We rent farm machinery to growers and contractors, and want a folding crop-spraying quadcopter for ground too wet, steep or small for a tractor.
It will be flown by many hands, ride in pickups between jobs and get little care.

1. Quantity: 500 a year.
2. Carry 10 litres (10 kg) of spray. Take-off mass must stay under 27 kg, tank full.
3. Spray at least 1.2 L/min in total, over a strip about 4 m wide from 2 m up, through standard ISO 10625 flat-fan tips.
4. Stay up for 10 minutes from a full tank, with a fifth of the charge left.
5. Run on the packs that our depots already charge: six-cell lithium, 22.2 V, 16 Ah, 240 A, 192 x 96 x 67 mm, about 2 kg each.
6. Lift twice the take-off weight for a few seconds, for gusts and for pilots who brake late.
7. Folded, fit a space 750 x 750 mm and 600 mm high. Customers fold and unfold it without tools, and folded parts stay put when it is carried at a 30 degree slant.
8. Land with a full tank at 0.5 m/s on wet, slippery ground without bending.
9. Stand pesticide and fertiliser spray, a garden-hose wash after each hire, dust, and 0 to 40 °C. The electronics must stay dry.
10. The filler takes the DIN 61 (S60x6) canister thread, which our chemical caps and hoses fit.
11. Batteries are changed in two minutes without tools. Our depots replace a broken blade or a motor with hexagon keys.

The maker should be an ordinary drone and light-machinery builder: sheet metal, machining, tube work and welding in house, with regular suppliers for castings, plastic and rubber mouldings, composites, electronics, extrusions, forgings and finishing.

# The design

### What ten litres asks of four rotors

With batteries and an empty tank the machine comes to about 16.4 kg, so 26.4 kg at take-off. The rotors are sized for 25 kg, 6.25 kg (61 N) each in hover, and hold the 27 kg limit at 2.6 N m a motor, of 2.9 N m continuous. For gusts each must reach 14 kg (137 N).

Three load cases follow:

- **Gust:** 137 N up at one rotor, 700 mm from the centre.
- **Landing:** I allow 5 g at the 27 kg limit, so 27 x 9.81 x 5 / 4 = 331 N a leg. On slippery ground the legs get no sideways help.
- **Transport:** 10 g on light fittings.

### Large discs, small box

Large discs hover on less power. The blade tip runs 37 + 369 = 406 mm from the rotor axis, a 32 inch propeller. With 1,400 mm across the motors, neighbours stand 990 mm apart and their discs clear by 178 mm.

| Choice | Taken | Weighed | Why it loses |
|---|---|---|---|
| Propeller | folding blades | one-piece, 812 mm | longer than the 750 mm box |
| Arm fold | sideways, 135° | downward | the 92 mm pod would hang 335 mm out and 66 mm up, where the skid leg stands about 343 mm out |
| Batteries | two packs in series, 44.4 V | in parallel, 22.2 V | 3 kW needs 135 A instead of 68 A, in wires twice as heavy |
| Centre frame | two plates, 52.5 mm apart | one 5 mm plate | 80 N m on a 62 mm strip gives 310 MPa |
| Arm tube | carbon, 42 x 39 | aluminium, same size | no stiffer, and 0.45 kg heavier over four arms |

Folded, each arm lies along one side of the canopy, with both blades side by side above it.

### An arm that locks by hand

At the outer clamp the tube carries 137 x 0.56 = 77 N m. Its section modulus is 1,866 mm³, so 41 MPa, or about 123 MPa beside the key hole, against 500 MPa.

The hinge stands 335 mm out and sees 137 x 0.365 = 50 N m. Its 5 mm pin shouldn't carry that. The two halves meet face to face, and a ribbed sleeve slides over the joint and screws the last 7 mm on an M48 x 1.5 thread. It pulls on a 45 mm collar. When a gust tips the faces about one edge, the sleeve's far side holds with about 50 / 0.045 = 1.1 kN. An O-ring brakes the thread.

An acetal bush grips the pin, so that a folded arm stays put. About 1.5 kg centred 340 mm out asks 2.5 N m at the 30° slant; I aim for 3 N m.

### Direct drive and folding blades

| Rotor | Needed | Available |
|---|---|---|
| Hover, 2,400 rpm | 2.4 N m | 2.9 N m continuous |
| Peak, 3,600 rpm | 5.4 N m | 61 A x 0.095 = 5.8 N m |

An outrunner with an 83 x 18 mm stator gives this without a reducer. At 100 rpm/V it would reach 4,440 rpm unloaded, which leaves voltage for the peak. The rotor runs on two 6901 bearings, and the lower one takes the 137 N of thrust against a shoulder.

A blade of about 60 g, centred some 190 mm out, pulls with 0.06 x 0.19 x 377² = 1.6 kN at peak speed. A hub below and a plate above hold each pivot from both sides. A wave spring lies under the root, so lift bears on the plate and not on the spring.

The speed controller lies in the pod under the motor, on a cover that cools it. Air enters through the cover's floor and leaves through the stator; the same holes drain the pod.

### Centre frame

Each arm sits in two clamps between the plates. Thrust becomes 80 / 0.0525 = 1.5 kN of pull in the lower plate and push in the upper. The lower is 3 mm G10, which insulates the battery sockets and passes radio. The upper is 2 mm aluminium, stiff against buckling. Four M4 screws per arm and plate hold about 4 x 2,500 x 0.2 = 2 kN by friction, with dowels behind them in the lower plate.

### Liquid low, electronics dry

The tank rests on two crossbars between the skid legs, so on landing its weight goes straight into the legs. The packs lie on its deck, under the canopy's floor. A foam rim, grommets, arm collars and tube plugs close the canopy.

Four 110-01 tips pass about 1.6 L/min at 3 bar, so 1.2 L/min needs 3 x 0.75² = 1.7 bar. A bought diaphragm pump gives 3.5 L/min and up to 5 bar. One nozzle hangs under each pod.

Power leads, signal lead and hose run inside the arms. They bend round a 3 mm nose in the hinge, and an open turn in each tube gives the slack. A 200 A fuse sits in the link between the packs, and bears the 232 A peak for longer than a gust lasts.

### Pieces and how they are made

| Pieces | Material | Process and what it asks |
|---|---|---|
| Lower plate | G10 | routed |
| Battery tray, autopilot shelf | phenolic laminate | routed |
| Upper plate | 6061-T6 | laser-cut |
| Canopy brackets, pump bracket | 5052-H32 | laser-cut; canopy brackets bent |
| Canopy | ASA, 1.5 mm | vacuum formed; 3° draft |
| Clamps, leg feet, hangers and caps, hub plates | 6061-T6 | milled from flat bar |
| Propeller hubs | 7075-T6 | milled |
| Hinge halves, pod covers, nozzle stems, motor bases, bells, spacers | 6061-T6 | turned, most then milled or drilled |
| Lock sleeves | 6063-T6 | ribbed extrusion, turned inside |
| Motor mounts and caps | A380 | die-cast; 2° draft, even walls |
| Shafts, blade bushes | stainless 303 | turned; shafts ground |
| Blades | PA6-GF30 | injection moulded, cored roots |
| Skids, crossbars | 6061-T6 tube, 18 x 2.5 and 18 x 1.5 | bent, coped, welded |
| Tank | natural HDPE, 2.5 mm | rotationally moulded; rounded edges; 10 L line to be hot-stamped |
| Outlet cap, hinge bushes | acetal | turned; the cap's grips and flats milled |
| Gaskets, collars, plugs | EPDM | die-cut |
| Distribution board | FR4 | six heavy-copper layers, varnished |

Bought: carbon tubes cut and slotted by their supplier, stators, magnet rings, controllers, bearings, pump, flow meter, nozzles, necks, flight electronics, connectors and screws.

### Building and mending it

The tank gets its necks, inserts, pump and hangers first, and is clamped to the welded skids. The equipped lower plate goes on the legs, then the finished arms slide into their clamps. Nozzles, upper plate, canopy and propellers follow.

Both packs are bonded to one tray and are charged on it. To change them, pull two plugs, undo a thumb screw, slide the tray 12 mm, lift it off its studs and draw it out. Two M6 bolts free a propeller's blades. For a motor, the pod cover comes down, the phase plugs part, and four M4 screws release it.

### Check against the brief

| Need | Verdict |
|---|---|
| 1. 500 a year | met: tooled processes for the 2,000 mounts and 4,000 blades |
| 2. 10 L; under 27 kg | volume to be tested, about 12 L estimated; mass missed with the tank full to the brim, at 28.4 kg, and expected to pass only at the 10 L line, at 26.4 kg, to be weighed |
| 3. 1.2 L/min; 4 m strip | flow met at 1.7 bar; strip to be tested |
| 4. 10 minutes | to be tested; 0.8 x 710 Wh / 3,000 W = 11.4 min at 25 kg, and 10.5 min at 26.4 kg, where hover takes about 3,260 W; at the 27 kg limit, which stiffer arm tubes may bring close, hover takes about 3,370 W, which leaves 10.1 min; missed with the tank full to the brim, at 28.4 kg, where hover takes about 3,630 W, which leaves 9.4 min |
| 5. Depot packs | size and current met, 232 A at peak against 240 A; two must be taped to our tray and fitted with our plugs, which the depots' chargers must then take: whether the depots agree is still to be asked |
| 6. Twice the weight | to be tested on low packs too; 56 / 27 = 2.1 expected; just missed with the tank full to the brim, 56 / 28.4 = 1.97 |
| 7. Folded size; slant | size met, about 660 x 650 x 507 mm; staying put at a slant to be tested for arms and blades, and missed by the lock sleeves, which slide free on the folded arms: tan 30° = 0.58 beats a friction of about 0.3, so each needs a catch that the model lacks |
| 8. Landing | to be tested; about 75 MPa at the 27 kg limit, where a weld keeps at least 96 |
| 9. Spray, wash, heat | to be tested |
| 10. DIN 61 filler | met |
| 11. Two minutes; hexagon keys | time to be tested; keys met for blades; for a motor, reaching its screws past the hanging cover is to be tested |

Weak spots. The first three must be tested before release, and the second and third still need a smaller tank and stiffer arm tubes, which the model that follows doesn't have:

- **Skid welds.** Beside the crossbar weld, welded 6061 keeps 96 to 110 MPa. At the 27 kg limit a 5 g landing would bring a 1.5 mm wall to 331 N x 95 mm / 296 mm³ = 106 MPa. So the skids have a 2.5 mm wall, for 0.3 kg more: 331 N x 95 mm / 417 mm³ = 75 MPa. Drop tests must confirm it.
- **Mass.** The pieces come to about 15.75 kg, and leads and arm hoses add some 0.6 kg: 16.4 kg empty. With 10 L that makes 26.4 kg, only 0.6 kg under the limit on estimated masses, so the first machine must go on the scales. Filled to some 12 L it reaches 28.4 kg and fails, so a line on the tank, not yet modelled, is to show 10 L, at the level that 10 kg of water reaches on flat ground. Many hands will fill past a mark, so the tank must also shrink to about 10.5 L at the brim: 16.4 + 10.5 = 26.9 kg, which leaves only about 0.1 kg for stiffer arm tubes. Which of its walls can come in, between batteries, pump and hangers, has to be worked out.
- **Vibration.** I expect an arm mode at about 29 to 32 Hz, and the rotors turn at about 32 Hz with an empty tank. I measure it on the first machine, and set a notch filter in the controller to it. A filter calms the gyros but not the arm, which could crack in flight: stiffer tubes must lift the mode clear of a full hover, 40 x √(27 / 25) = 42 Hz. That takes well over (42 / 29)² = 2.1 times the stiffness, which thicker walls can't give within the mass left; whether stiffer fibre or a larger diameter can has to be worked out.
- **Isolation.** There is no main switch; pulling either battery plug isolates the machine.

design.py (build123d, millimetres) builds the pieces and their assembly, and ends with product, the parts list, where each made piece names the folder of its shop programs. Its other words: bodies: what moves as one, the first standing still; joins: how the copies of a body hold; joints: a tree, each at 0 in the pose drawn; stops: copies that meet at the end of a range; cables: drawn only; order: each copy with the way it comes from, and how far; show: about six seconds of the product at work; comes_out: pulls right out; carries: the load of its use; yearly: how many are made in a year; spec: the ratings, loads, sizes and flows of such a product; drives: what moves each axis; tools: tool points with their payload; balances: it walks, flies, swims or balances. Part 1 of 4:

FILE: design.py
"""Folding 10-litre crop-spraying quadcopter, folded for transport."""
import functools
import math

from build123d import *


UP = (Align.CENTER, Align.CENTER, Align.MIN)
DOWN = (Align.CENTER, Align.CENTER, Align.MAX)
SIDES = (1, -1)
CLEAR = {3: 3.4, 4: 4.5, 5: 5.5, 6: 6.6}  # clearance holes of metric screws
SUNK_D = 6.8  # countersink of an M3 screw
PITCH = {2.5: 0.45, 3: 0.5, 4: 0.7, 5: 0.8, 6: 1}

# Arms: x runs outward along a tube
ARM_Z = 431
ARM_ANGLES = (225, 315, 45, 135)
DIAGONAL = 1400
HINGE_R = 335
OUTER_L = DIAGONAL / 2 - HINGE_R
PIVOT_Y = 14
FOLD = 135
TUBE_D, TUBE_BORE = 42, 39

# Canopy
CANOPY_Z, CANOPY_WALL, CANOPY_DRAFT, CANOPY_EDGE_R, CANOPY_CORNER_R = 403.5, 1.5, 3, 15, 32
CANOPY_PLAN = [(144, 116), (68, 192)]
CROWN_X = (0, 20, 42, 59, 75, 91, 108, 128, 155)
CROWN = {  # y: heights at CROWN_X
    -200: (463, 463, 462, 461, 460, 459, 458, 457, 455),
    -160: (476, 476, 475, 474, 473, 471, 469, 467, 463),
    -110: (486, 486, 484, 484, 484, 481, 475, 472, 468),
    -55: (492, 491, 489, 493, 496, 491, 477, 472, 468),
    0: (495, 494, 491, 497, 502, 495, 478, 472, 468),
    55: (492, 491, 488, 492, 496, 490, 476, 471, 467),
    110: (485, 485, 482, 482, 482, 479, 473, 472, 469),
    160: (476, 476, 475, 474, 473, 471, 469, 467, 463),
    200: (463, 463, 462, 461, 460, 459, 458, 457, 455),
}
ARM_GAP_D = 46
RIM_GAP, RIM_SEAL = 2.2, 3  # a foam strip round the lower plate's edge fills the gap to the canopy, squeezed by 29%
CANOPY_SCREW_Y, CANOPY_SCREW_Z, CANOPY_WASHER, CANOPY_WASHER_SET = 26, 419, (3.2, 7, 1), 0.85

# Skids
SKID_D, SKID_WALL, SKID_BEND_R, CROSSBAR_WALL = 18, 2.5, 36, 1.5
SKID_X, SKID_Y, LEG_LEAN, LEG_TOP_Z = 247, 280, 20, 390
LEG_SLANT = math.degrees(math.atan(math.sqrt(2) * math.tan(math.radians(LEG_LEAN))))
CROSSBAR_Z = 193
WELD_VENT_D = 3  # under each cope: the crossbar breathes through the legs while it is welded

# Tank: facets are given by a point and an outward direction, on the side x > 0
TANK_WALL, TANK_EDGE_R, TANK_RIM_R, TANK_BLEND = 2.5, 6, 4, 3
TANK_X, TANK_Y, TANK_BOTTOM_Z, DECK_Z = 169, 177, 92, 241
GIRDLE, CHIN, BILGE = (TANK_X, -88, 184), (106, -TANK_Y, 164), (126, -76, 124)
TANK_FLANK = [BILGE[::2], GIRDLE[::2], (TANK_X, 214), (156, 253), (135, 274), (104, 282)]  # x, z
TANK_NOSE = [(-70, 124), CHIN[1:], (-143, 266), (-84, 282)]  # y, z
SCOOP = (75, 167)  # inner wall and floor of the scoop at each end of the chin
KEEL_FLANK = [(0, TANK_BOTTOM_Z), (74, TANK_BOTTOM_Z), (102, 158), (90, 192), (0, 192)]
KEEL_NOSE = [(-93, TANK_BOTTOM_Z), (-175, 168), (-158, 200)]
SNOUT_X, SNOUT_CORNER = 43, 22
SNOUT_SIDE = [(160, 150), (264, 232), (264, 262), (125, 262), (108, 225), (108, 150)]  # y, z
BAY_X, BAY_FLARE = 104, [(104, -122), (122, -151)]
DECK_GROOVE = (21, 235, 96)  # half width, floor, far end
GROOVE_STEP = (228, -140)  # floor and far end of its deeper mouth
DIMPLE_D, DIMPLES = 4, [(0, -128, DECK_GROOVE[1]), *[(sx * 126, y, 276.3) for sx in SIDES for y in (-20, 20)]]
CHIN_POCKET = (68, -128, 159)  # half width, back wall, ceiling
BELLY_GROOVE = (27, -10, 104)  # half width, far end, ceiling
FLUTE_Y, FLUTE_W, FLUTE_FLOOR = 52, 28, [(163, 216), (138, 268)]
CLAMP_Y, CLAMP_POCKET_X, CLAMP_POCKET_W, CLAMP_LUG_T = 66, 140, 28, 5
FILLER_Y, FILLER_Z, FILLER_HOLE = 220, SNOUT_SIDE[2][1], 52
OUTLET_Y, OUTLET_HOLE = 62, 30
# y, z: the mould parts here, above the hanger pockets and their inserts, so that the lower half forms them
TANK_PARTING = [(-177, 166), (-88, 210), (88, 210), (177, 166), (200, 196), (258, 245)]
INSERT_L = 6
CLAMP_INSERT_X = 154
TRAY_STUDS, TRAY_LOCK = [(sx * 52, y) for sx in SIDES for y in (-70, 54)], (-74, 108)
BRACKET_HOLES = [(sx * 52, y) for sx in SIDES for y in (-70, -36)]
BRACKET_HOLE_D = 5.8  # wide for M4, to take up the scatter of the tank's shrinkage
SCREW_FLANGE, INSERT_HEAD = (9.4, 0.8), (8, 0.8)  # diameter and thickness: the pump bracket is clamped between these, metal on metal
METER_X, METER_Y, METER_EAR = 48, 28, 16
METER_SLOT = 4.4  # the meter's ears are slotted, to take up the scatter of the tank's shrinkage

# Blades: 32 inch folding propeller
BLADE_PIVOT, ROOT_D, ROOT_H, ROOT_FLAT, ROOT_END, ROOT_END_H, ROOT_BORE = 37, 19, 10, 13, 48, 3, 10.2
BLADE_ROWS = [  # x, leading edge, trailing edge, blade angle, thickness, camber; angle and camber are set by the thrust
    (16, -8, 8, 0, 3.6, 0.8), (40, -14, 16, 3, 4.2, 1), (70, -23, 28, 8, 4.2, 2.4), (100, -26, 32, 11, 4.2, 3.2),
    (140, -26, 31, 12, 4, 3.4), (190, -24, 28, 11, 3.6, 3.2), (240, -22, 25, 10, 3.1, 2.8), (290, -20, 21, 9, 2.6, 2.4),
    (335, -17, 18, 8, 2.2, 2), (357, -15, 16, 8, 1.9, 1.4), (369, -10, 10, 8, 1.6, 0.5)]
AEROFOIL = [(0, 0, 0), (0.1, 0.44, 0.62), (0.3, 0.95, 1), (0.65, 0.82, 0.72), (1, 0, 0)]  # shares of chord, camber and thickness
BLADE_EDGE = 0.8
ROOT_POCKET = (8.2, 43, 6.5, 6)  # radius of the boss, far end, half width, depth

# Batteries
PACK, PACK_CHAMFER = (96, 192, 67), 1.5
PACK_WINDOW, WINDOW_BULGE, WINDOW_CORNER_R = (72, 52), (2.5, 5), 7  # width and height; bulge of its sides, and of its top and bottom
PACK_X, PACK_Y, TRAY_T, PAD_T = 52, -9, 3, 2
PACK_Z = DECK_Z + TRAY_T + PAD_T
# Both packs are bonded to one tray and are changed with it: its keyholes slide under four studs, and a thumb screw locks it
TRAY, TRAY_TAB, TRAY_WINDOW = (200, 184), 24, (14, 84)
STUD, STUD_HEAD, STUD_L, KEYHOLE_PLAY, TRAY_SLIDE = (6, 2), (10, 1), 5, (2, 2.5), 12  # play at the shoulder and at the head
KEYHOLE_OVERRUN = 2  # the slots run on past the studs, so that any tray fits any tank; the thumb screw places it
STUD_RECESS = (13, 1.2)  # width and depth: the heads lie flush with the tray, clear of the packs
TAPE, TAPE_X = (32, 176), 26  # two strips under each pack, beside the studs
THUMB_HEAD, THUMB_COLLAR, THUMB_L, THUMB_KNURLS = (16, 3.5), (8, 6), 8, 46  # DIN 464, M4

# Centre frame, under the canopy
LOWER_T, UPPER_T, ROOT_CLAMP = 3, 2, (8, 62, 50)
LOWER_Z = ARM_Z - ROOT_CLAMP[2] / 2 - LOWER_T
FLOOR_Z, UPPER_Z = LOWER_Z + LOWER_T, ARM_Z + ROOT_CLAMP[2] / 2
UPPER_PLAN, UPPER_CORNER_R = [(130, 80), (80, 130)], 6
UPPER_WINDOWS = [(96, 0, 40, 56), (-96, 0, 40, 56), (0, 96, 56, 40), (0, 6, 70, 84)]  # x, y, width, length
ROOT_R, ROOT_SCREW_Y, ROOT_SLIT, ROOT_TAP, ROOT_CORNER_R, ROOT_BORE_D = (92, 140), 26, 1.5, 10, 1, TUBE_D + 0.2
ROOT_LEAD_IN, DOWEL, DOWEL_Y, DOWEL_DEPTH, DOWEL_PRESS, DOWEL_PLAY = 0.8, (3, 8), 18, 6, 0.02, 0.05  # two dowels line each clamp up
INNER_START, NOTCH_FLARE, ROOT_KEY_PLAY = 84, 2, 0.4  # a notch in the tube's end runs on to the inner key, and sets its depth and roll
COLLAR_R, COLLAR_T, COLLAR_D, COLLAR_BORE, COLLAR_CORNER_R = 177, 5, ARM_GAP_D + 0.6, 41, 2
PLUG_R, PLUG_T, PLUG_D = 116, 5, TUBE_BORE + 0.6  # a rubber plug closes each inner tube
PLUG_HOLES = [(4.5, 6, -6.5), (4.5, -6, -6.5), (2.5, -9.5, 4), (6, 3, 6)]  # diameter, y, z: plus, minus and signal lead, and hose
FOOT_W, FOOT_SOCKET, FOOT_PLAY, FOOT_HEEL, FOOT_SCREW_R, FOOT_TAP, FOOT_BOLT, FOOT_BLEND = 24, 20, 0.3, (147, 14), (153, 167), 8.5, 10, 18
FOOT_POCKET, FOOT_POCKET_AT = (18, 8, 2), (161, 396.5)  # length, width, depth; r, z
EAR_T, EAR_W, EAR_FOOT, EAR_H, EAR_HOLE = 1.5, 12, 18, 20, 11
EAR_X = CANOPY_PLAN[0][0] - CANOPY_WALL - (FLOOR_Z - CANOPY_Z) * math.tan(math.radians(CANOPY_DRAFT))
CLINCH = {3: (4.2, 6.3, 1.5), 4: (5.4, 7.9, 2)}  # self-clinching nuts: hole, body, height
HOSE_HOLE, LEAD_HOLE, GROMMET_D, GROMMET_LIP, GROMMET_BARB = (124, 48), (100, 0), 12, 2, 1.2
LEAD_BORES = [(4, 0, -1.9), (2.5, 0, 2.4)]  # diameter, x, y: the pump's and the meter's cable in their grommet
QS10, QS10_AT, QS10_EAR, QS10_POLE = (34, 16), (27, 148), 21.5, 8  # QS10 panel socket
QS10_FLANGE, QS10_CUPS, QS10_MOUTH, QS10_GRIP = 4, 9, 13, 16  # heights above the plate and below it, and the plug's grip
MAIN_LEAD, ARM_LEAD, SIGNAL_LEAD = 7.5, 4.5, 2.5  # over the insulation: 6 AWG and 12 AWG silicone wire, and a screened pair
XT60, XT60_R, XT60_PINS = (18, 15.5, 8.4), 57, (50, 3.6, 2.7)  # XT60PW board socket; its pins: radius, half pitch, hole
PLUG_GRIP = 0.04
FUSE, FUSE_Y, FUSE_STUD, FUSE_EAR, FUSE_EAR_T = (50, 22, 20), 98, 15, 31, 3  # covered holder of a MIDI fuse, studs 30 apart
BOARD_PLAN, BOARD_T, BOARD_POST, POST_LOW, POST_HIGH = [(62, 31), (31, 62)], 2, (38, 14), 10, 12
POST_AF, POST_STUD = 5.5, 6
BOARD_Z = FLOOR_Z + POST_LOW
BATTERY_PAD, BATTERY_PAD_D, BATTERY_LAND = (15, 50), 5.5, 14
SIGNAL_AT, RIBBON_AT, FEED_AT, PUMP_PLUG, METER_PLUG = (58, -15), (0, 42), (14, -54), (55, -6), (55, 6)
SHELF, SHELF_T = (86, 76), 2
SHELF_Z = BOARD_Z + BOARD_T + POST_HIGH
AUTOPILOT, POWER_MODULE, RECEIVER, LAMP, ANTENNA = (48, 70, 15), (38, 52, 12), (30, 42, 11), (24, 24, 9), (56, 16)
POWER_AT, RECEIVER_AT, LAMP_AT, ANTENNA_AT = (26, -128), (-28, -128), (0, 171), (0, -102)

# Hinge: x = 0 is the face on which the two halves meet
NOSE_D, HEAD_D, LOCK_D, LOCK_PITCH, STOP_D, SPIGOT_D, HINGE_BORE = 43, 45, 48, 1.5, 52, 38.8, 34
SLOT_H, SLOT_L, TONGUE_L, TONGUE_PLAY, KNUCKLE_R, KNUCKLE_BLEND = 20, 18, 14, 0.1, 5, 2.5
LOCK_FROM, LOCK_TO, RING_GROOVE, STOP_FROM, STOP_TO, HEAD_L, NECK_L, SPIGOT_L = 19, 26, 2.6, 30.5, 34, 15.5, 23, 32
LOCK_LEAD_IN = 1.5  # the thread's first turn stays clear of the folded arm, which stops on the bevels
THROAT, THROAT_H, THROAT_R, THROAT_END = (-17, 8), 16, 4.5, 8
BEVEL, THROAT_NOSE, TONGUE_LEAD_IN = 7.2, 3, 0.5  # leads and hose bend round the nose as the arm folds
NOSE_AT = (THROAT[1] + THROAT_NOSE * (1 + math.sqrt(2)) - PIVOT_Y - BEVEL, THROAT[1] + THROAT_NOSE)
PIN_D, PIN_L, PIN_PRESS = 5, 30, 0.03
# An acetal bush in the tongue grips the pin with 3 N m or more once it has settled, so that a folded arm stays
EYE_D, EYE_PRESS, PIN_GRIP, EYE_L = 7, 0.03, 0.04, SLOT_H - 0.4
KEY_D, KEY_L, ROOT_KEY_D, ROOT_KEY_L, KEY_PLAY, KEY_FROM_END = 2.5, 4, 3, 5, 0.1, 16  # set screws key each tube
SLEEVE_D, SLEEVE_ROOT_D, SLEEVE_L, SLEEVE_LIP, SLEEVE_RIBS, SLEEVE_THREAD, SLEEVE_AT = 53, 51, 48, 2.5, 16, 11, 73
SLEEVE_TRAVEL = SLEEVE_AT + SLEEVE_L - SLEEVE_LIP - HEAD_L
SLEEVE_CORE, SLEEVE_MOUTH, SLEEVE_MOUTH_L = 46.4, 48.4, SLEEVE_TRAVEL - SLEEVE_AT - LOCK_TO  # the mouth squeezes the O-ring by 15%
LOCK_TURN = 360 * (LOCK_TO - LOCK_FROM) / LOCK_PITCH
HOSE_SLOT = (236, 258, 9)  # from x, to x, width
LINER_WALL, LINER_LIP = 1.3, 1.8  # a grommet lines the slot; its lip stops the sleeve short of the hose

# Motor pod: z = 0 is the arm's axis, and the arm comes from -x
MOTOR_D, POD_LOW, POD_TOP, POD_WALL, CAST_DRAFT = 92, -9.5, 13.5, 2.5, 2
SADDLE_FROM, SADDLE_TO, SADDLE_WALL, NECK_W = -105, -49, 3, 44
OUTER_END = OUTER_L + SADDLE_TO - 0.5
SLEEVE_BACK = SLEEVE_AT + SLEEVE_L - HOSE_SLOT[0] + LINER_LIP
KEEL, KEEL_X, POD_KEY_SLOT = (30, 9, 25), -80, 5  # the rib under the saddle; a set screw in it enters a slot of the tube, and clocks the pod
PAD_FROM, PAD_TO, PAD_Y, PAD_H = -96, -64, 30, 13
CAP_SCREWS = [(x, s * 26.5) for x in (-92, -68) for s in SIDES]
CAP_WALL, CAP_GAP, CAP_FLANGE, CAP_FLANGE_L, CAP_BLEND = 2.5, 0.5, 8.5, 34, 2
CAP_RIBS, CAP_RIB_PLAN = [(-105, -96), (-88, -73), (-64, -54)], [(24, 0), (23, 15), (12, 24.5)]
GATE = (0.4, 6, 4)  # the stub that the trim die leaves of the gate: length, width, height
WINDOW_D, PILOT_D, PHASE_AT, PHASE_D, PHASE_SPREAD, MOTOR_SCREW_R = 16, 28, (32, 11.5), 13, 2.7, 18
SEAL_OVERSIZE = 0.075  # of the rubber sleeves in the two holes for the leads
WINDOW_BORES = [(ARM_LEAD, -3, 2), (ARM_LEAD, 3, 2), (SIGNAL_LEAD, 0, -3.5)]  # diameter, y, z
COVER_D, COVER_Z, COVER_FLOOR, COVER_WALL, COVER_RIM, COVER_SCREW_R, COVER_TAP = 80, -20, 4, 2, 1.5, 33, 8
COVER_RELIEF = 0.2  # the cover seats on the four screw bosses alone, and its rim stays clear of the mount
ESC, ESC_X = (35, 68, 17), -1.5
# The bell's spokes draw air in at the cover's floor, past the controller and up through deck and base, and drive it out through the stator
# and under the magnet ring; the same holes drain the pod
VENT_D, VENT_R, VENT_ANGLES = 6, 34, (-20, 0, 20, 160, 180, 200)
STEM_D, STEM_BORE, STEM_END, STEM_COLLAR, STEM_FLANGE, STEM_SCREW_R, STEM_THREAD = 15, 12.5, -93, (18, 9), (32, 2.5), 12, (14, 1.5, 9)
STEM_SLOT = (-66, -46, 7)  # from z, to z, width
UNION_AT, UNION_DIP = (-68, -43), 10

# Motor: 83 x 18 outrunner on two 6901 bearings
STATOR_D, STATOR_BORE, STACK_Z, STACK_H, SLOTS, POLES, AIR_GAP, MAGNET_T, COIL_OUT = 83, 46, 17.5, 18, 36, 40, 0.5, 2, 3
BEARING, BEARING_Z = (12, 24, 6), (13.5, 34)
BEARING_SEAT, JOURNAL = BEARING[1] - 0.01, BEARING[0] + 0.005  # M7, k5
RING_Z, BELL_Z, MOTOR_TOP, BELL_WEB, BELL_GROOVES, GROOVE = 14.5, 38, 48, 6.5, (41, 44.5), (0.8, 0.4)
RING_BORE = STATOR_D + 2 * (AIR_GAP + MAGNET_T)
BELL_POCKET = (18.5, 39.5, 5, 6, 5)  # inner and outer radius, depth, count, spoke
BASE_TAP, BASE_HOLE_R, BASE_FLANGE_D = 9, 18.5, 55
STATOR_PIN, STATOR_PIN_AT = (2.5, 8), (-25, 0)  # it clocks the stator, with its leads over their hole
SPACER, SPACER_BAND, SHAFT_SHORT = (12.1, 15), (20.4, 4), 0.3  # the shaft's screw clamps both inner rings, spacer and shim to the bell
BELL_SEAT, SHAFT_PRESS, SHAFT_HEAD, SHAFT_TAP, POST_D, POST_TIP = 13, 0.04, (16, 3), 11, 8, 5

# Propeller hub
HUB_D, HUB_T, HUB_SEAT, HUB_SCREW_R, HUB_BLEND, HUB_STOP, WASHER_T = 40, 7, 10.5, 14, 6, (4, 8), 0.5
HUB_WELL = BLADE_PIVOT - ROOT_D / 2 - 0.1 - HUB_STOP[0]  # from the axis to each stop
STRAP_T, STRAP_WAIST, STRAP_BOSS_D, STRAP_BOSS, STRAP_CHAMFER, STRAP_SINK, STRAP_HOLE, TIP_PLAY = 2.5, 12, 18.5, 6, 2, (11, 4), 6.2, 0.2
HUB_BORE, HUB_SINK = SHAFT_HEAD[0] + 0.05, (7.5, 3.5)
# A wave spring under each blade root holds it up against the hub plate, which takes the lift
WAVE_D, WAVE_T, WAVE_H = 16, 0.2, 0.8  # free height 1.2, 30 N as fitted
BLADE_Z = MOTOR_TOP + HUB_SEAT + WAVE_H + WASHER_T
STRAP_Z = BLADE_Z + ROOT_H + WASHER_T
BUSH = (6.1, 10, STRAP_Z - MOTOR_TOP - HUB_SEAT)  # bore, outside, length; the bolt clamps it solid

# Nozzle: z = 0 is the stem's end
VALVE_Z, VALVE_D, VALVE_CAP, RED_CAP, TIP_Z = -18, 35, (-10, -28, -38), (-44, -68, 28, 39), -70
RED_SKIRT, RED_RIBS = (23, 14), 20  # the cap's ribbed lower part: diameter, and how far down it begins

# Tank fittings
CLAMP_W, CLAMP_BAND, CLAMP_EAR, CLAMP_EAR_T, CLAMP_END, CLAMP_GAP, CLAMP_BLEND = 12, 2, 15, 3.5, 19, 0.4, 2.2
FILLER_D, FILLER_PITCH, FILLER_H, FILLER_BORE, FILLER_FLANGE = 60, 6, 22, 48, 68  # the canister thread DIN 61 (S60x6)
OUTLET_D, OUTLET_PITCH, OUTLET_H, OUTLET_BORE, OUTLET_FLANGE = 36, 2, 16, 26, 44  # M36 x 2
NECK_FLANGE_T, NECK_PLAY = 2.5, 0.4  # the necks are spin-welded into the tank
CAP_T, GASKET_T, GASKET_SET = 2.5, 2, 1.7
FILLER_CAP, FILLER_RIBS = (68, 21), 24
UMBRELLA, UMBRELLA_STEM, UMBRELLA_BULB, AIR_HOLE = (14, 0.8), 2.5, (4, 1.2), (1.5, 4.2)  # the cap's valve; its air holes: diameter, radius
OUTLET_CAP_D, OUTLET_CAP_DEPTH, OUTLET_RELIEF, OUTLET_BOSS_D, OUTLET_FLATS = 48, 13.5, (2.3, 5.5), 22, 19
GRIP_D, GRIP_DEPTH, GRIP_L, GRIPS = 12, 2.5, 12, 8  # finger flutes round the outlet cap
OUTLET_CORE = OUTLET_D - 1.082 * OUTLET_PITCH
STRAINER_D, STRAINER_T = 33, 0.6  # strainer and gaskets pass the core of the cap's thread, and centre in it behind the relief
G18 = (9.73, 0.907, 6)  # G1/8 pipe thread: diameter, pitch, length
PUMP_Y, PUMP_Z, PUMP_W, PUMP_MOTOR_D, PUMP_X, PUMP_PORT_X = -53, 64, 42, 44, (-72, -38, -20, 12, 36, 60), 24
PUMP_FEET, BRACKET_T = [(x, s * 28) for x in (-12, 8) for s in SIDES], 3
METER_Z = 76
SIDE_TEE, MAIN_TEE = (202, 52, 210), (64, 134, 286)
CLIP_Y, CLIP_W, CLIP_T, CLIP_GRIP, CLIP_MOUTH = (82, 24), 6, 1.5, 0.04, 0.92  # along each crossbar
TIE_W, TIE_T, TIE_HEAD, TIE_AT = 3.6, 1.2, (4.6, 6.2, 6.4), (80, 160)  # cable ties, down the rear right leg
TIED = [(4, -10.5, 3.6), (2.5, -8, 6.6)]  # the pump's and the meter's cable on that leg: diameter, x, y

# Push-in fittings and hoses: each port is a direction, a length and a hose diameter
UNION_PORTS = [((s, 0, 0), 10.5, 6) for s in SIDES]
SIDE_TEE_PORTS = [((0, -1, 0), 17, 6), ((0, 1, 0), 17, 8), ((0, 0, 1), 17, 6)]
MAIN_TEE_PORTS = [((1, 0, 0), 17, 8), ((-1, 0, 0), 17, 8), ((0, 1, 0), 17, 8)]
ELBOW_PORT, ELBOW_H = ((1, 0, 0), 21, 8), 14
METER_PORT, PUMP_INLET, NOZZLE_PORT = 23, 35, 8
HOSE_WALL, HOSE_DEPTH = 1, 7
HINGE_SLACK = 3  # leads and hose run free from this far before each face of the hinge
THROAT_LEADS, THROAT_HOSE = [(-3, -2), (-9.5, -3.5), (-14.5, -3)], (-11, 4)  # y, z as they cross it
SLACK_AT, SLACK_TURN = (170, 58), 90  # they lie in one open turn in each tube, which takes up 28 mm as the arm straightens

# Half sections of the turned pieces: radius, height, and a chamfer where a third number stands
INNER_HINGE = [(HINGE_BORE / 2, -STOP_TO - SPIGOT_L, 0.5), (SPIGOT_D / 2, -STOP_TO - SPIGOT_L, 0.8),
               (SPIGOT_D / 2, -STOP_TO), (STOP_D / 2, -STOP_TO, 0.5), (STOP_D / 2, -STOP_FROM),
               (LOCK_D / 2, -STOP_FROM), (LOCK_D / 2, -LOCK_TO - RING_GROOVE),
               (HEAD_D / 2, -LOCK_TO - RING_GROOVE), (HEAD_D / 2, -LOCK_TO), (LOCK_D / 2, -LOCK_TO),
               (LOCK_D / 2, -LOCK_FROM, LOCK_LEAD_IN), (NOSE_D / 2, -LOCK_FROM), (NOSE_D / 2, KNUCKLE_R),
               (8, KNUCKLE_R), (8, -KNUCKLE_R - 1), (HINGE_BORE / 2, -KNUCKLE_R - 1)]
OUTER_HINGE = [(7, -TONGUE_L), (NOSE_D / 2, -TONGUE_L, 0.5), (NOSE_D / 2, 0), (HEAD_D / 2, 0, 0.4),
               (HEAD_D / 2, HEAD_L, 0.5), (TUBE_D / 2, HEAD_L), (TUBE_D / 2, NECK_L), (SPIGOT_D / 2, NECK_L),
               (SPIGOT_D / 2, NECK_L + SPIGOT_L, 0.8), (HINGE_BORE / 2, NECK_L + SPIGOT_L, 0.5),
               (HINGE_BORE / 2, THROAT_END - 1), (7, THROAT_END - 1)]
SLEEVE = [(SLEEVE_MOUTH / 2, 0, 0.4), (SLEEVE_D / 2 + 0.5, 0, 1.3), (SLEEVE_D / 2 + 0.5, SLEEVE_L, 1.3), (TUBE_D / 2 + 0.2, SLEEVE_L, 0.4),
          (TUBE_D / 2 + 0.2, SLEEVE_L - SLEEVE_LIP), (HEAD_D / 2 + 0.1, SLEEVE_L - SLEEVE_LIP),
          (HEAD_D / 2 + 0.1, SLEEVE_L - SLEEVE_LIP - HEAD_L), (SLEEVE_CORE / 2, SLEEVE_L - SLEEVE_LIP - HEAD_L - 2),
          (SLEEVE_CORE / 2, SLEEVE_THREAD + 5), (SLEEVE_MOUTH / 2, SLEEVE_THREAD + 3), (SLEEVE_MOUTH / 2, SLEEVE_THREAD),
          (LOCK_D / 2, SLEEVE_THREAD), (LOCK_D / 2, SLEEVE_MOUTH_L), (SLEEVE_MOUTH / 2, SLEEVE_MOUTH_L)]
HINGE_BUSH = [((PIN_D - PIN_GRIP) / 2, 0, 0.3), ((EYE_D + EYE_PRESS) / 2, 0, 0.3),
              ((EYE_D + EYE_PRESS) / 2, EYE_L, 0.3), ((PIN_D - PIN_GRIP) / 2, EYE_L, 0.3)]
POD_COVER = [(0, COVER_Z), (COVER_D / 2, COVER_Z, 1.5), (COVER_D / 2, POD_LOW - COVER_RIM),
             (MOTOR_D / 2 - 1.2, POD_LOW - COVER_RIM, 0.4), (MOTOR_D / 2 - 1.2, POD_LOW - COVER_RELIEF),
             (MOTOR_D / 2 - POD_WALL - 0.4, POD_LOW - COVER_RELIEF),
             (MOTOR_D / 2 - POD_WALL - 0.4, POD_LOW + 2, 0.5), (COVER_D / 2 - COVER_WALL, POD_LOW + 2, 0.5),
             (COVER_D / 2 - COVER_WALL, COVER_Z + COVER_FLOOR), (0, COVER_Z + COVER_FLOOR)]
STEM = [(STEM_THREAD[0] / 2, STEM_END), (STEM_COLLAR[0] / 2, STEM_END, 0.4), (STEM_COLLAR[0] / 2, STEM_END + STEM_COLLAR[1]),
        (STEM_D / 2, STEM_END + STEM_COLLAR[1] + 4), (STEM_D / 2, COVER_Z - STEM_FLANGE[1]),
        (STEM_FLANGE[0] / 2, COVER_Z - STEM_FLANGE[1], 0.4), (STEM_FLANGE[0] / 2, COVER_Z), (STEM_BORE / 2, COVER_Z),
        (STEM_BORE / 2, STEM_END + STEM_THREAD[2]), (STEM_THREAD[0] / 2, STEM_END + STEM_THREAD[2])]
MOTOR_BASE = [(BEARING_SEAT / 2, POD_TOP - 2, 0.4), (PILOT_D / 2, POD_TOP - 2, 0.4), (PILOT_D / 2, POD_TOP),
              (BASE_FLANGE_D / 2, POD_TOP, 0.4), (BASE_FLANGE_D / 2, STACK_Z), (STATOR_BORE / 2 - 0.03, STACK_Z),
              (STATOR_BORE / 2 - 0.03, STACK_Z + STACK_H - 6, 0.6), (15, STACK_Z + STACK_H - 6), (15, BEARING_Z[1] + BEARING[2], 0.5),
              (BEARING_SEAT / 2, BEARING_Z[1] + BEARING[2], 0.4), (BEARING_SEAT / 2, BEARING_Z[1]),
              (10.5, BEARING_Z[1]), (10.5, BEARING_Z[0] + BEARING[2]), (BEARING_SEAT / 2, BEARING_Z[0] + BEARING[2])]
MOTOR_BELL = [((BELL_SEAT - SHAFT_PRESS) / 2, MOTOR_TOP - BELL_WEB, 0.3), (STATOR_D / 2 + 0.5, MOTOR_TOP - BELL_WEB),
              (STATOR_D / 2 + 0.5, BELL_Z - 2), (RING_BORE / 2 - 0.03, BELL_Z - 2, 0.4), (RING_BORE / 2 - 0.03, BELL_Z),
              (MOTOR_D / 2, BELL_Z, 0.4),
              *[(MOTOR_D / 2 - r * GROOVE[1], z + h * GROOVE[0] / 2) for z in BELL_GROOVES for r, h in ((0, -1), (1, -1), (1, 1), (0, 1))],
              (MOTOR_D / 2, MOTOR_TOP, 0.6), ((BELL_SEAT - SHAFT_PRESS) / 2, MOTOR_TOP, 0.5)]
MOTOR_SHAFT = [(0, BEARING_Z[0] + SHAFT_SHORT), (JOURNAL / 2, BEARING_Z[0] + SHAFT_SHORT, 0.5), (JOURNAL / 2, MOTOR_TOP - BELL_WEB + 0.1),
               (BELL_SEAT / 2, MOTOR_TOP - BELL_WEB + 0.6), (BELL_SEAT / 2, MOTOR_TOP), (SHAFT_HEAD[0] / 2, MOTOR_TOP),
               (SHAFT_HEAD[0] / 2, MOTOR_TOP + SHAFT_HEAD[1], 0.5), (POST_D / 2, MOTOR_TOP + SHAFT_HEAD[1]),
               (POST_D / 2, STRAP_Z), (POST_TIP / 2, STRAP_Z), (POST_TIP / 2, STRAP_Z + STRAP_T + 0.5, 0.5), (0, STRAP_Z + STRAP_T + 0.5)]
SPACER_L = BEARING_Z[1] - BEARING_Z[0] - BEARING[2]
BEARING_SPACER = [(SPACER[0] / 2, 0, 0.4), (SPACER[1] / 2, 0), (SPACER[1] / 2, (SPACER_L - SPACER_BAND[1]) / 2),
                  *[(SPACER_BAND[0] / 2, (SPACER_L + s * SPACER_BAND[1]) / 2, 0.4) for s in (-1, 1)],
                  (SPACER[1] / 2, (SPACER_L + SPACER_BAND[1]) / 2), (SPACER[1] / 2, SPACER_L), (SPACER[0] / 2, SPACER_L, 0.4)]
OUTLET_CAP = [(G18[0] / 2, 0), (OUTLET_CORE / 2, 0), (OUTLET_CORE / 2, -OUTLET_RELIEF[0]),
              *[(OUTLET_D / 2 + 0.2, -z) for z in OUTLET_RELIEF], (OUTLET_D / 2, -OUTLET_RELIEF[1]),
              (OUTLET_D / 2, -OUTLET_CAP_DEPTH), (OUTLET_CAP_D / 2, -OUTLET_CAP_DEPTH, 0.4), (OUTLET_CAP_D / 2, CAP_T, 1), (OUTLET_BOSS_D / 2, CAP_T),
              (OUTLET_BOSS_D / 2, G18[2] + 1, 0.5), (G18[0] / 2, G18[2] + 1)]
BLADE_BUSH = [(BUSH[0] / 2, 0), (BUSH[1] / 2, 0, 0.3), (BUSH[1] / 2, BUSH[2], 0.3), (BUSH[0] / 2, BUSH[2])]


def both_sides(points):
    return [*points, *[(-x, y) for x, y in reversed(points)]]


def four_sides(points):
    return both_sides([*[(x, -y) for x, y in reversed(points)], *points])


def leg_point(z, end=1):
    """A point of the right skid's leg at height z; end is the sign of y."""
    lean = (z - SKID_D / 2) * math.tan(math.radians(LEG_LEAN))
    return Vector(SKID_X - lean, end * (SKID_Y - lean), z)


def under(x, y, z):
    """A place whose z points down."""
    return Location((x, y, z), (180, 0, 0))


def aimed(at, way):
    """A place whose z points along way."""
    return Plane(at, z_dir=way).location


def circle_of(radius, count, start=0):
    return [(radius * math.cos(a), radius * math.sin(a)) for a in (math.radians(start + 360 * k / count) for k in range(count))]


def on_arms(radii, across):
    """Points of the frame, given along and across each of the four arms."""
    return [tuple((Rot(0, 0, a) * Pos(r, v)).position)[:2] for a in ARM_ANGLES for r in radii for v in across]


def four(x, y):
    return [(sx * x, sy * y) for sx in SIDES for sy in SIDES]


def chamfered(corners):
    """The points of an outline, with the chamfers of its corners laid out."""
    points = []
    for before, corner, after in zip([corners[-1], *corners], corners, [*corners[1:], corners[0]]):
        here = Vector(corner[:2])
        points += [tuple(here + (Vector(p[:2]) - here).normalized() * corner[2])[:2] for p in (before, after)] if len(corner) > 2 else [corner]
    return points


def half_section(corners, axis=Axis.Z):
    """The sketch that is revolved about z or x."""
    with BuildSketch(Plane.XZ if axis == Axis.Z else Plane.YX) as section:
        with BuildLine():
            Polyline(*chamfered(corners), close=True)
        make_face()
    return section.sketch


def tapped(size, depth):
    """The sketch of a blind tapped hole that opens at z = 0: thread, tap drill and point."""
    core, bottom = (size - PITCH[size]) / 2, -depth - 2.5 * PITCH[size]
    return half_section([(0, 0), (size / 2, 0), (size / 2, -depth), (core, -depth), (core, bottom), (0, bottom - 0.6 * core)])


@functools.cache
def tapped_hole(size, depth):
    with BuildPart() as hole:
        revolve(tapped(size, depth), Axis.Z)
    return hole.part


def leg_place():
    """A leg's top: z runs up the leg, y across the diagonal."""
    top = leg_point(LEG_TOP_Z)
    return Pos((top.X + top.Y) / math.sqrt(2), 0, LEG_TOP_Z) * Rot(0, -LEG_SLANT, 0)


def foot_place(angle):
    """The plane of the leg that stands under the arm at that angle."""
    return Rot(0, 0, angle) * Pos(0, (SKID_Y - SKID_X) / math.sqrt(2) * (1 if angle % 180 == 45 else -1))


def leg_bolt(angle):
    """The middle of that leg's bolt, which lies along z."""
    return foot_place(angle) * leg_place() * Pos(0, 0, -FOOT_BOLT) * Rot(90, 0, 0)


def canopy_plan(inset):
    """The outline of the canopy's rim, smaller all round by inset."""
    with BuildSketch() as plan:
        Polygon(*four_sides(CANOPY_PLAN), align=None)
        fillet(plan.vertices(), CANOPY_CORNER_R)
        offset(amount=-inset)
    return plan.sketch


@functools.cache
def canopy_form(wall):
    """The canopy as a solid, smaller all round by wall."""
    with BuildPart() as crown:
        for y, heights in CROWN.items():
            with BuildSketch(Plane.XZ.offset(-y)):
                with BuildLine():
                    slopes = [0, *[(heights[i + 1] - heights[i - 1]) / (CROWN_X[i + 1] - CROWN_X[i - 1]) for i in range(1, len(CROWN_X) - 1)], 0]
                    ridge = [(x + wall * slope / math.hypot(1, slope), z - wall / math.hypot(1, slope))
                             for x, z, slope in zip(CROWN_X, heights, slopes)]
                    ridge = [(-x, z) for x, z in ridge[:0:-1]] + ridge
                    add(Edge.make_spline([Vector(p) for p in ridge], parameters=[*[-x for x in CROWN_X[:0:-1]], *CROWN_X]))
                    Polyline(ridge[-1], (CROWN_X[-1], CANOPY_Z - 30), (-CROWN_X[-1], CANOPY_Z - 30), ridge[0])
                make_face()
        loft()
    with BuildPart() as form:
        with BuildSketch(Plane.XY.offset(CANOPY_Z - 20)):
            add(canopy_plan(wall - 20 * math.tan(math.radians(CANOPY_DRAFT))))
        extrude(amount=130, taper=CANOPY_DRAFT)
        add(crown.part, mode=Mode.INTERSECT)
        fillet(form.faces().sort_by(Axis.Z)[-1].edges(), CANOPY_EDGE_R - wall)
    return form.part


def make_canopy():
    with BuildPart() as canopy:
        add(canopy_form(0))
        add(canopy_form(CANOPY_WALL), mode=Mode.SUBTRACT)
        split(bisect_by=Plane.XY.offset(CANOPY_Z))
        for angle in ARM_ANGLES:  # arches over the arms
            with BuildSketch(Plane.YZ.rotated((0, 0, angle))):
                with Locations((0, ARM_Z)):
                    Circle(ARM_GAP_D / 2)
                    Rectangle(ARM_GAP_D, ARM_GAP_D, align=(Align.CENTER, Align.MAX))
            extrude(amount=HINGE_R, mode=Mode.SUBTRACT)
        with BuildSketch(Plane.YZ):
            with Locations(*[(s * CANOPY_SCREW_Y, CANOPY_SCREW_Z) for s in SIDES]):
                Circle(CLEAR[3] / 2)
        extrude(amount=HINGE_R, both=True, mode=Mode.SUBTRACT)
    return canopy.part


def flank(points):
    """Facets along y through a line of (x, z) that runs anticlockwise."""
    return [((a[0], 0, a[1]), (b[1] - a[1], 0, a[0] - b[0])) for a, b in zip(points, points[1:])]


def nose(points):
    """Facets along x through a line of (y, z) that runs clockwise."""
    return [((0, *a), (0, a[1] - b[1], b[0] - a[0])) for a, b in zip(points, points[1:])]


def upright(a, b):
    """An upright facet through two (x, y) that run clockwise."""
    return [((a[0], a[1], 0), (a[1] - b[1], b[0] - a[0], 0))]


def walls(x0=None, x1=None, y0=None, y1=None, z0=None, z1=None):
    ways = [(-1, 0, 0), (1, 0, 0), (0, -1, 0), (0, 1, 0), (0, 0, -1), (0, 0, 1)]
    return [(tuple(abs(w) * at for w in way), way) for at, way in zip((x0, x1, y0, y1, z0, z1), ways) if at is not None]


def faceted(facets, grow, mirrors=((1, 1), (-1, 1)), edge=TANK_EDGE_R):
    """A convex body with rounded edges, larger all round by grow."""
    planes = {((p[0] * sx, p[1] * sy, p[2]), (n[0] * sx, n[1] * sy, n[2])) for p, n in facets for sx, sy in mirrors}
    with BuildPart() as block:
        Box(620, 620, 620, align=UP)
        for point, way in sorted(planes):
            split(bisect_by=Plane(point, z_dir=way).offset(-edge), keep=Keep.BOTTOM)
        offset(amount=edge + grow, kind=Kind.ARC)
    return block.part


def insert_seats(size):
    """Where the plain brass inserts of a thread size open out of the tank; each z points out of the wall."""
    if size == 4:
        return [*[under(sx * CLAMP_INSERT_X, sy * CLAMP_Y, CROSSBAR_Z + CLAMP_LUG_T) for sx in SIDES for sy in SIDES],
                *[Pos(x, y, DECK_Z) for x, y in (*TRAY_STUDS, TRAY_LOCK)]]
    return [under(METER_X + s * METER_EAR, METER_Y, TANK_BOTTOM_Z) for s in SIDES]


def bracket_seats():
    """Where the headed M4 inserts of the pump bracket open out of the tank."""
    return [under(x, y, TANK_BOTTOM_Z) for x, y in BRACKET_HOLES]


@functools.cache
def tank_form(wall):
    """The closed tank as a solid, smaller all round by wall."""
    all_four = [(sx, sy) for sx in SIDES for sy in SIDES]
    bilge = Plane(Face(Wire.make_polygon([GIRDLE, CHIN, BILGE])))
    hull = flank([(0, TANK_FLANK[0][1]), *TANK_FLANK]) + nose(TANK_NOSE) + upright(GIRDLE, CHIN) + [(GIRDLE, tuple(bilge.z_dir))]
    snout_end = SNOUT_SIDE[1][0]
    snout = nose([SNOUT_SIDE[0], *SNOUT_SIDE[::-1]]) + walls(x1=SNOUT_X) + upright((SNOUT_X - SNOUT_CORNER, snout_end),
            (SNOUT_X, snout_end - SNOUT_CORNER))
    flute = walls(x0=FLUTE_FLOOR[1][0], y0=FLUTE_Y - FLUTE_W / 2, y1=FLUTE_Y + FLUTE_W / 2, z0=FLUTE_FLOOR[0][1]) + flank(FLUTE_FLOOR[::-1])
    clamp_pocket = walls(x0=CLAMP_POCKET_X, y0=CLAMP_Y - CLAMP_POCKET_W / 2, y1=CLAMP_Y + CLAMP_POCKET_W / 2, z1=CROSSBAR_Z + CLAMP_LUG_T)
    scoop = walls(x0=SCOOP[0], y0=SCOOP[1])
    with BuildPart() as bay:
        add(faceted(walls(z0=DECK_Z) + flank([(BAY_X, DECK_Z), (BAY_X + 5, DECK_Z + 45)]), wall, edge=3))
        add(faceted(walls(z0=DECK_Z, y1=BAY_FLARE[0][1] + 10) + upright(*BAY_FLARE), wall, edge=3))
    with BuildPart() as groove:
        for floor, end in (DECK_GROOVE[1:], GROOVE_STEP):
            add(faceted(walls(x1=DECK_GROOVE[0], z0=floor, y1=end), wall, edge=1.5))
    hollows = [bay.part, groove.part,
               faceted(walls(x1=CHIN_POCKET[0], y1=CHIN_POCKET[1], z1=CHIN_POCKET[2]), wall, edge=4),
               faceted(walls(x1=BELLY_GROOVE[0], y1=BELLY_GROOVE[1], z1=BELLY_GROOVE[2]), wall, edge=5),
               *[faceted(facets, wall, [side], edge) for facets, edge in ((flute, 4), (clamp_pocket, 3), (scoop, 6)) for side in all_four]]
    with BuildPart() as form:
        add(faceted(hull, -wall, all_four))
        add(faceted(flank(KEEL_FLANK) + nose(KEEL_NOSE), -wall, all_four))
        fillet(form.edges(Select.NEW), TANK_BLEND + wall)
        for hollow in hollows:
            add(hollow, mode=Mode.SUBTRACT)
            fillet(form.edges(Select.NEW), TANK_RIM_R - wall)
        add(faceted(snout, -wall))
        fillet(form.edges(Select.NEW), TANK_BLEND + wall)
        for size, headed in ((3, []), (4, bracket_seats())):  # blind, round-ended seats, so that no insert reaches the liquid
            with BuildPart(mode=Mode.PRIVATE) as boss:
                Cylinder((size + 1) / 2 + wall, INSERT_L + 0.5, align=DOWN)
                with Locations((0, 0, -INSERT_L - 0.5)):
                    Sphere((size + 1) / 2 + wall)
            with Locations(*insert_seats(size), *headed):
                add(boss.part, mode=Mode.SUBTRACT)
            if wall:
                fillet(form.edges(Select.NEW), TANK_RIM_R - wall)
        with Locations(*bracket_seats()):  # the heads lie flush
            Cylinder(INSERT_HEAD[0] / 2, INSERT_HEAD[1], align=DOWN, mode=Mode.SUBTRACT)
        with Locations(*DIMPLES):
            Sphere(DIMPLE_D / 2 + wall, mode=Mode.SUBTRACT)
    return form.part

def make_tank():
    with BuildPart() as tank:
        add(tank_form(0))
        add(tank_form(TANK_WALL), mode=Mode.SUBTRACT)
        with Locations((0, FILLER_Y, FILLER_Z)):
            Cylinder(FILLER_HOLE / 2, 4 * TANK_WALL, mode=Mode.SUBTRACT)
        with Locations((0, OUTLET_Y, TANK_BOTTOM_Z)):
            Cylinder(OUTLET_HOLE / 2, 4 * TANK_WALL, mode=Mode.SUBTRACT)
    return tank.part


def blade_plane(x, angle):
    """The plane of a blade section: its x runs down the chord to the trailing edge."""
    return Plane((x, 0, ROOT_H / 2), x_dir=(0, math.cos(math.radians(angle)), -math.sin(math.radians(angle))), z_dir=(1, 0, 0))


def root_pocket():
    """The neck is cored from below, up to the boss round the pivot."""
    boss, end, half, _ = ROOT_POCKET
    with BuildSketch() as pocket:
        Rectangle(end, 2 * half, align=(Align.MIN, Align.CENTER))
        Circle(boss, mode=Mode.SUBTRACT)
        fillet(pocket.vertices().group_by(Axis.X)[-1], 3)
        fillet(pocket.vertices().group_by(Axis.X)[0], 0.8)
    return pocket.sketch


@functools.cache
def make_blade_cw():
    with BuildPart() as blade:
        for x, lead, trail, angle, thick, camber in BLADE_ROWS:
            with BuildSketch(blade_plane(x, angle)):
                with BuildLine():
                    faces = [[Vector(lead + f * (trail - lead), bow * camber + s * (BLADE_EDGE + t * (thick - BLADE_EDGE)) / 2)
                              for f, bow, t in AEROFOIL] for s in SIDES]
                    for points in faces:
                        add(Edge.make_spline(points, parameters=[f for f, _, _ in AEROFOIL]))
                    for end in (0, -1):
                        Line(faces[0][end], faces[1][end])
                make_face()
        loft()
        with BuildPart() as root:
            with BuildSketch(Plane.XY.offset(ROOT_H / 2)):
                Circle(ROOT_D / 2)
                Rectangle(ROOT_END, ROOT_D, align=(Align.MIN, Align.CENTER))
            extrude(amount=ROOT_H / 2, both=True, taper=1)
            with BuildSketch(Plane.XZ):
                Polygon((-ROOT_D, 0), (ROOT_FLAT, 0), (ROOT_END + 1, (ROOT_H - ROOT_END_H) / 2),
                        (ROOT_END + 1, (ROOT_H + ROOT_END_H) / 2 + 1), (ROOT_FLAT, ROOT_H), (-ROOT_D, ROOT_H), align=None)
            extrude(amount=ROOT_D, both=True, mode=Mode.INTERSECT)
        Cylinder(ROOT_BORE / 2, ROOT_H, align=UP, mode=Mode.SUBTRACT)
        extrude(root_pocket(), amount=ROOT_POCKET[3], taper=2, mode=Mode.SUBTRACT)
    return blade.part


def make_blade_ccw():
    with BuildPart() as blade:
        add(mirror(make_blade_cw(), Plane.XZ, mode=Mode.PRIVATE))
    return blade.part


def skid_vents():
    """Where the vents open out of the legs; each z is square to its leg, and points into the crossbar."""
    legs = {end: Plane(leg_point(CROSSBAR_Z, end), z_dir=leg_point(LEG_TOP_Z, end) - leg_point(0, end)) for end in SIDES}
    return [aimed(leg.origin, leg.z_dir.cross(Vector(0, -end, 0)).cross(leg.z_dir)) * Pos(0, 0, SKID_D / 2) for end, leg in legs.items()]


def make_skid():
    corners = [leg_point(LEG_TOP_Z, -1), leg_point(SKID_D / 2, -1), leg_point(SKID_D / 2), leg_point(LEG_TOP_Z)]
    with BuildPart() as skid:
        with BuildLine() as path:
            FilletPolyline(*corners, radius=SKID_BEND_R)
        with BuildSketch(Plane(corners[0], z_dir=corners[1] - corners[0])):
            Circle(SKID_D / 2)
            Circle(SKID_D / 2 - SKID_WALL, mode=Mode.SUBTRACT)
        sweep(path=path.wire())
        with Locations(*[leg_bolt(a) for a in (45, 315)]):
            Cylinder(CLEAR[4] / 2, FOOT_W, mode=Mode.SUBTRACT)
        with Locations(*skid_vents()):
            Cylinder(WELD_VENT_D / 2, 2 * SKID_WALL, align=DOWN, mode=Mode.SUBTRACT)
    return skid.part


def make_battery():
    (width, height), (side, top) = PACK_WINDOW, WINDOW_BULGE
    x, z = width / 2 - side, height / 2 - top
    with BuildPart() as pack:
        Box(*PACK, align=UP)
        chamfer(pack.edges(), PACK_CHAMFER)
        for s in SIDES:  # the sleeve leaves a barrel-shaped window on each end
            with BuildSketch(Plane.XZ.offset(s * PACK[1] / 2).shift_origin((0, -s * PACK[1] / 2, PACK[2] / 2))) as window:
                with BuildLine():
                    for e in SIDES:
                        ThreePointArc((e * x, -z), (e * width / 2, 0), (e * x, z))
                        ThreePointArc((-x, e * z), (0, e * height / 2), (x, e * z))
                make_face()
                fillet(window.vertices(), WINDOW_CORNER_R)
            extrude(amount=0.8, both=True, mode=Mode.SUBTRACT)
    return pack.part


def make_crossbar():
    reach = leg_point(CROSSBAR_Z)
    with BuildPart() as bar:
        with BuildSketch(Plane.XZ):
            Circle(SKID_D / 2)
            Circle(SKID_D / 2 - CROSSBAR_WALL, mode=Mode.SUBTRACT)
        extrude(amount=reach.Y - CROSSBAR_WALL, both=True)
        for end in SIDES:  # coped to the legs
            with Locations(aimed((0, end * reach.Y, 0), leg_point(LEG_TOP_Z, end) - leg_point(0, end))):
                Cylinder(SKID_D / 2, 4 * SKID_D, mode=Mode.SUBTRACT)
    return bar.part


def foot_side():
    leg, half = leg_place(), FOOT_W / 2
    point = lambda x, z: (lambda p: (p.X, p.Z))((leg * Pos(x, 0, z)).position)
    rise = (LOWER_Z - point(half, 0)[1]) / leg.z_axis.direction.Z
    crook = point(-half, -2)
    with BuildSketch() as side:
        Polygon((FOOT_HEEL[0], LOWER_Z), (FOOT_HEEL[0], LOWER_Z - FOOT_HEEL[1]), crook,
                point(-half, -FOOT_SOCKET), point(half, -FOOT_SOCKET), point(half, rise), align=None)
        fillet(side.vertices().sort_by_distance((*crook, 0))[0], FOOT_BLEND)
    return side.sketch


def foot_pocket():
    with BuildSketch() as pocket:
        with Locations(FOOT_POCKET_AT):
            SlotOverall(*FOOT_POCKET[:2])
    return pocket.sketch


def make_leg_foot():
    with BuildPart() as foot:
        extrude(Plane.XZ * foot_side(), amount=FOOT_W / 2, both=True)
        for s in SIDES:
            extrude(Plane.XZ.offset(s * FOOT_W / 2) * foot_pocket(), amount=FOOT_POCKET[2], both=True, mode=Mode.SUBTRACT)
        with Locations(leg_place()):
            Cylinder((SKID_D + FOOT_PLAY) / 2, FOOT_SOCKET, align=DOWN, mode=Mode.SUBTRACT)
        with Locations(leg_place() * Pos(0, 0, -FOOT_BOLT) * Rot(90, 0, 0)):
            Cylinder(CLEAR[4] / 2, FOOT_W, mode=Mode.SUBTRACT)
        with Locations(*[(r, 0, LOWER_Z) for r in FOOT_SCREW_R]):
            add(tapped_hole(4, FOOT_TAP), mode=Mode.SUBTRACT)
    return foot.part


def foot_screws():
    return [tuple((foot_place(a) * Pos(r, 0)).position)[:2] for a in ARM_ANGLES for r in FOOT_SCREW_R]


def root_screws():
    return on_arms(ROOT_R, (ROOT_SCREW_Y, -ROOT_SCREW_Y))


def root_dowels():
    return on_arms(ROOT_R, (DOWEL_Y, -DOWEL_Y))


def socket_screws():
    return [(s * QS10_AT[0] + e * QS10_EAR, QS10_AT[1]) for s in SIDES for e in SIDES]


def fuse_screws():
    return [(s * FUSE_EAR, FUSE_Y) for s in SIDES]


def lower_plate_holes():
    return {CLEAR[4]: root_screws() + foot_screws() + fuse_screws(),
            CLEAR[3]: four(*BOARD_POST) + four(EAR_X - EAR_HOLE, CANOPY_SCREW_Y) + socket_screws(),
            DOWEL[0] + DOWEL_PLAY: root_dowels(), GROMMET_D: [*four(*HOSE_HOLE), LEAD_HOLE]}


def make_lower_plate():
    with BuildPart() as plate:
        with BuildSketch():
            add(canopy_plan(CANOPY_WALL + RIM_GAP))
            for d, places in lower_plate_holes().items():
                with Locations(*places):
                    Circle(d / 2, mode=Mode.SUBTRACT)
            with Locations(*[(s * QS10_AT[0], QS10_AT[1]) for s in SIDES]):
                RectangleRounded(QS10[0] + 0.6, QS10[1] + 0.6, 2.5, mode=Mode.SUBTRACT)
        extrude(amount=LOWER_T)
    return plate.part


def make_upper_plate():
    with BuildPart() as plate:
        with BuildSketch() as plan:
            Polygon(*four_sides(UPPER_PLAN), align=None)
            fillet(plan.vertices(), UPPER_CORNER_R)
            with Locations(*root_screws()):
                Circle(CLEAR[4] / 2, mode=Mode.SUBTRACT)
            for x, y, width, length in UPPER_WINDOWS:
                with Locations((x, y)):
                    RectangleRounded(width, length, 10, mode=Mode.SUBTRACT)
        extrude(amount=UPPER_T)
    return plate.part


def make_autopilot_shelf():
    with BuildPart() as shelf:
        with BuildSketch():
            RectangleRounded(*SHELF, 20)
            with Locations(*four(*BOARD_POST)):
                Circle(CLEAR[3] / 2, mode=Mode.SUBTRACT)
        extrude(amount=SHELF_T)
    return shelf.part


def make_distribution_board():
    with BuildPart() as board:
        with BuildSketch():
            Polygon(*four_sides(BOARD_PLAN), align=None)
            with Locations(*four(*BOARD_POST)):
                Circle(1.6, mode=Mode.SUBTRACT)
            with Locations(*[(s * BATTERY_PAD[0], BATTERY_PAD[1]) for s in SIDES]):
                Circle(BATTERY_PAD_D / 2, mode=Mode.SUBTRACT)
            with Locations(*on_arms(XT60_PINS[:1], (XT60_PINS[1], -XT60_PINS[1]))):
                Circle(XT60_PINS[2] / 2, mode=Mode.SUBTRACT)
        extrude(amount=BOARD_T)
    return board.part


def make_root_clamp():
    thick, wide, high = ROOT_CLAMP
    with BuildPart() as clamp:
        with BuildSketch(Plane.YZ):
            RectangleRounded(wide, high, ROOT_CORNER_R)
            Circle(ROOT_BORE_D / 2, mode=Mode.SUBTRACT)
            Rectangle(wide, ROOT_SLIT, align=(Align.MIN, Align.CENTER), mode=Mode.SUBTRACT)
        extrude(amount=thick / 2, both=True)
        with Locations(aimed((thick / 2, 0, 0), (1, 0, 0))):  # the tube comes in from this side
            Cone(ROOT_BORE_D / 2, ROOT_BORE_D / 2 + ROOT_LEAD_IN, ROOT_LEAD_IN, align=DOWN, mode=Mode.SUBTRACT)
        with Locations(*[(0, s * DOWEL_Y, -high / 2) for s in SIDES]):
            Cylinder((DOWEL[0] - DOWEL_PRESS) / 2, DOWEL_DEPTH, align=UP, mode=Mode.SUBTRACT)
        with Locations((0, ROOT_SCREW_Y, 0)):  # the pinch screw comes down through the upper plate
            Cylinder(CLEAR[4] / 2, high, align=UP, mode=Mode.SUBTRACT)
            Cylinder(2, high, align=DOWN, mode=Mode.SUBTRACT)
        with Locations((0, -ROOT_SCREW_Y, high / 2), under(0, -ROOT_SCREW_Y, -high / 2)):
            add(tapped_hole(4, ROOT_TAP), mode=Mode.SUBTRACT)
        Cylinder(ROOT_KEY_D / 2, high, align=UP, mode=Mode.SUBTRACT)
    return clamp.part


def make_canopy_bracket():
    """x = 0 is the heel on the canopy's inner wall."""
    lean = math.radians(CANOPY_DRAFT)
    wall = Plane((0, 0, 0), x_dir=(0, 1, 0), z_dir=(math.cos(lean), 0, math.sin(lean)))
    with BuildPart() as bracket:
        with BuildSketch(Plane.XZ) as side:
            heel = -EAR_T / math.tan(math.pi / 4 - lean / 2), EAR_T
            top = -EAR_H * math.sin(lean), EAR_H * math.cos(lean)
            Polygon((-EAR_FOOT, 0), (0, 0), top, (top[0] - EAR_T * math.cos(lean), top[1] - EAR_T * math.sin(lean)),
                    heel, (-EAR_FOOT, EAR_T), align=None)
            fillet(side.vertices().sort_by_distance((*heel, 0))[0], EAR_T)
            fillet(side.vertices().sort_by_distance((0, 0, 0))[0], 2 * EAR_T)
        extrude(amount=EAR_W / 2, both=True)
        with Locations((-EAR_HOLE, 0, 0), wall.location * Pos(0, CANOPY_SCREW_Z - FLOOR_Z)):
            Cylinder(CLINCH[3][0] / 2, 3 * EAR_T, mode=Mode.SUBTRACT)
    return bracket.part


def make_arm_collar():
    with BuildPart() as collar:
        with BuildSketch() as plan:
            Circle(COLLAR_D / 2)
            Rectangle(COLLAR_D, ARM_Z - FLOOR_Z, align=(Align.CENTER, Align.MAX))
            fillet(plan.vertices().group_by(Axis.Y)[0], COLLAR_CORNER_R)
            Circle(COLLAR_BORE / 2, mode=Mode.SUBTRACT)
        extrude(amount=COLLAR_T)
    return collar.part


def make_tube_plug():
    with BuildPart() as plug:
        with BuildSketch():
            Circle(PLUG_D / 2)
            for d, *at in PLUG_HOLES:
                with Locations(tuple(at)):
                    Circle(d / 2, mode=Mode.SUBTRACT)
        extrude(amount=PLUG_T)
    return plug.part


def make_inner_tube():
    """x counts from the middle of the machine."""
    with BuildPart() as tube:
        with BuildSketch(Plane.YZ.offset(INNER_START)):
            Circle(TUBE_D / 2)
            Circle(TUBE_BORE / 2, mode=Mode.SUBTRACT)
        extrude(amount=HINGE_R - STOP_TO - INNER_START)
        half = (ROOT_KEY_D + KEY_PLAY) / 2
        with BuildSketch():
            with Locations((ROOT_R[0], 0)):
                Circle(half)
                Rectangle(ROOT_R[0] - INNER_START, 2 * half, align=(Align.MAX, Align.CENTER))
            Polygon((INNER_START, -half - NOTCH_FLARE), (INNER_START + NOTCH_FLARE + half, 0), (INNER_START, half + NOTCH_FLARE), align=None)
            with Locations((ROOT_R[1], 0)):
                Circle((ROOT_KEY_D + ROOT_KEY_PLAY) / 2)
        extrude(amount=TUBE_D, mode=Mode.SUBTRACT)
        with Locations((HINGE_R - STOP_TO - KEY_FROM_END, 0, 0)):
            Cylinder((KEY_D + KEY_PLAY) / 2, TUBE_D, mode=Mode.SUBTRACT)
    return tube.part


def hose_slot(grow=0):
    start, end, width = HOSE_SLOT
    with BuildSketch() as slot:
        with Locations(((start + end) / 2, 0)):
            SlotOverall(end - start + 2 * grow, width + 2 * grow)
    return slot.sketch


def pod_key_slot():
    with BuildSketch() as slot:
        with Locations((OUTER_L + KEEL_X, 0)):
            SlotOverall(POD_KEY_SLOT, ROOT_KEY_D + KEY_PLAY)
    return slot.sketch


def make_outer_tube():
    """x counts from the hinge's face."""
    with BuildPart() as tube:
        with BuildSketch(Plane.YZ.offset(NECK_L)):
            Circle(TUBE_D / 2)
            Circle(TUBE_BORE / 2, mode=Mode.SUBTRACT)
        extrude(amount=OUTER_END - NECK_L)
        with Locations((NECK_L + KEY_FROM_END, 0, 0)):
            Cylinder((KEY_D + KEY_PLAY) / 2, TUBE_D, mode=Mode.SUBTRACT)
        for slot in (hose_slot(), pod_key_slot()):
            extrude(slot, amount=-TUBE_D, mode=Mode.SUBTRACT)
    return tube.part
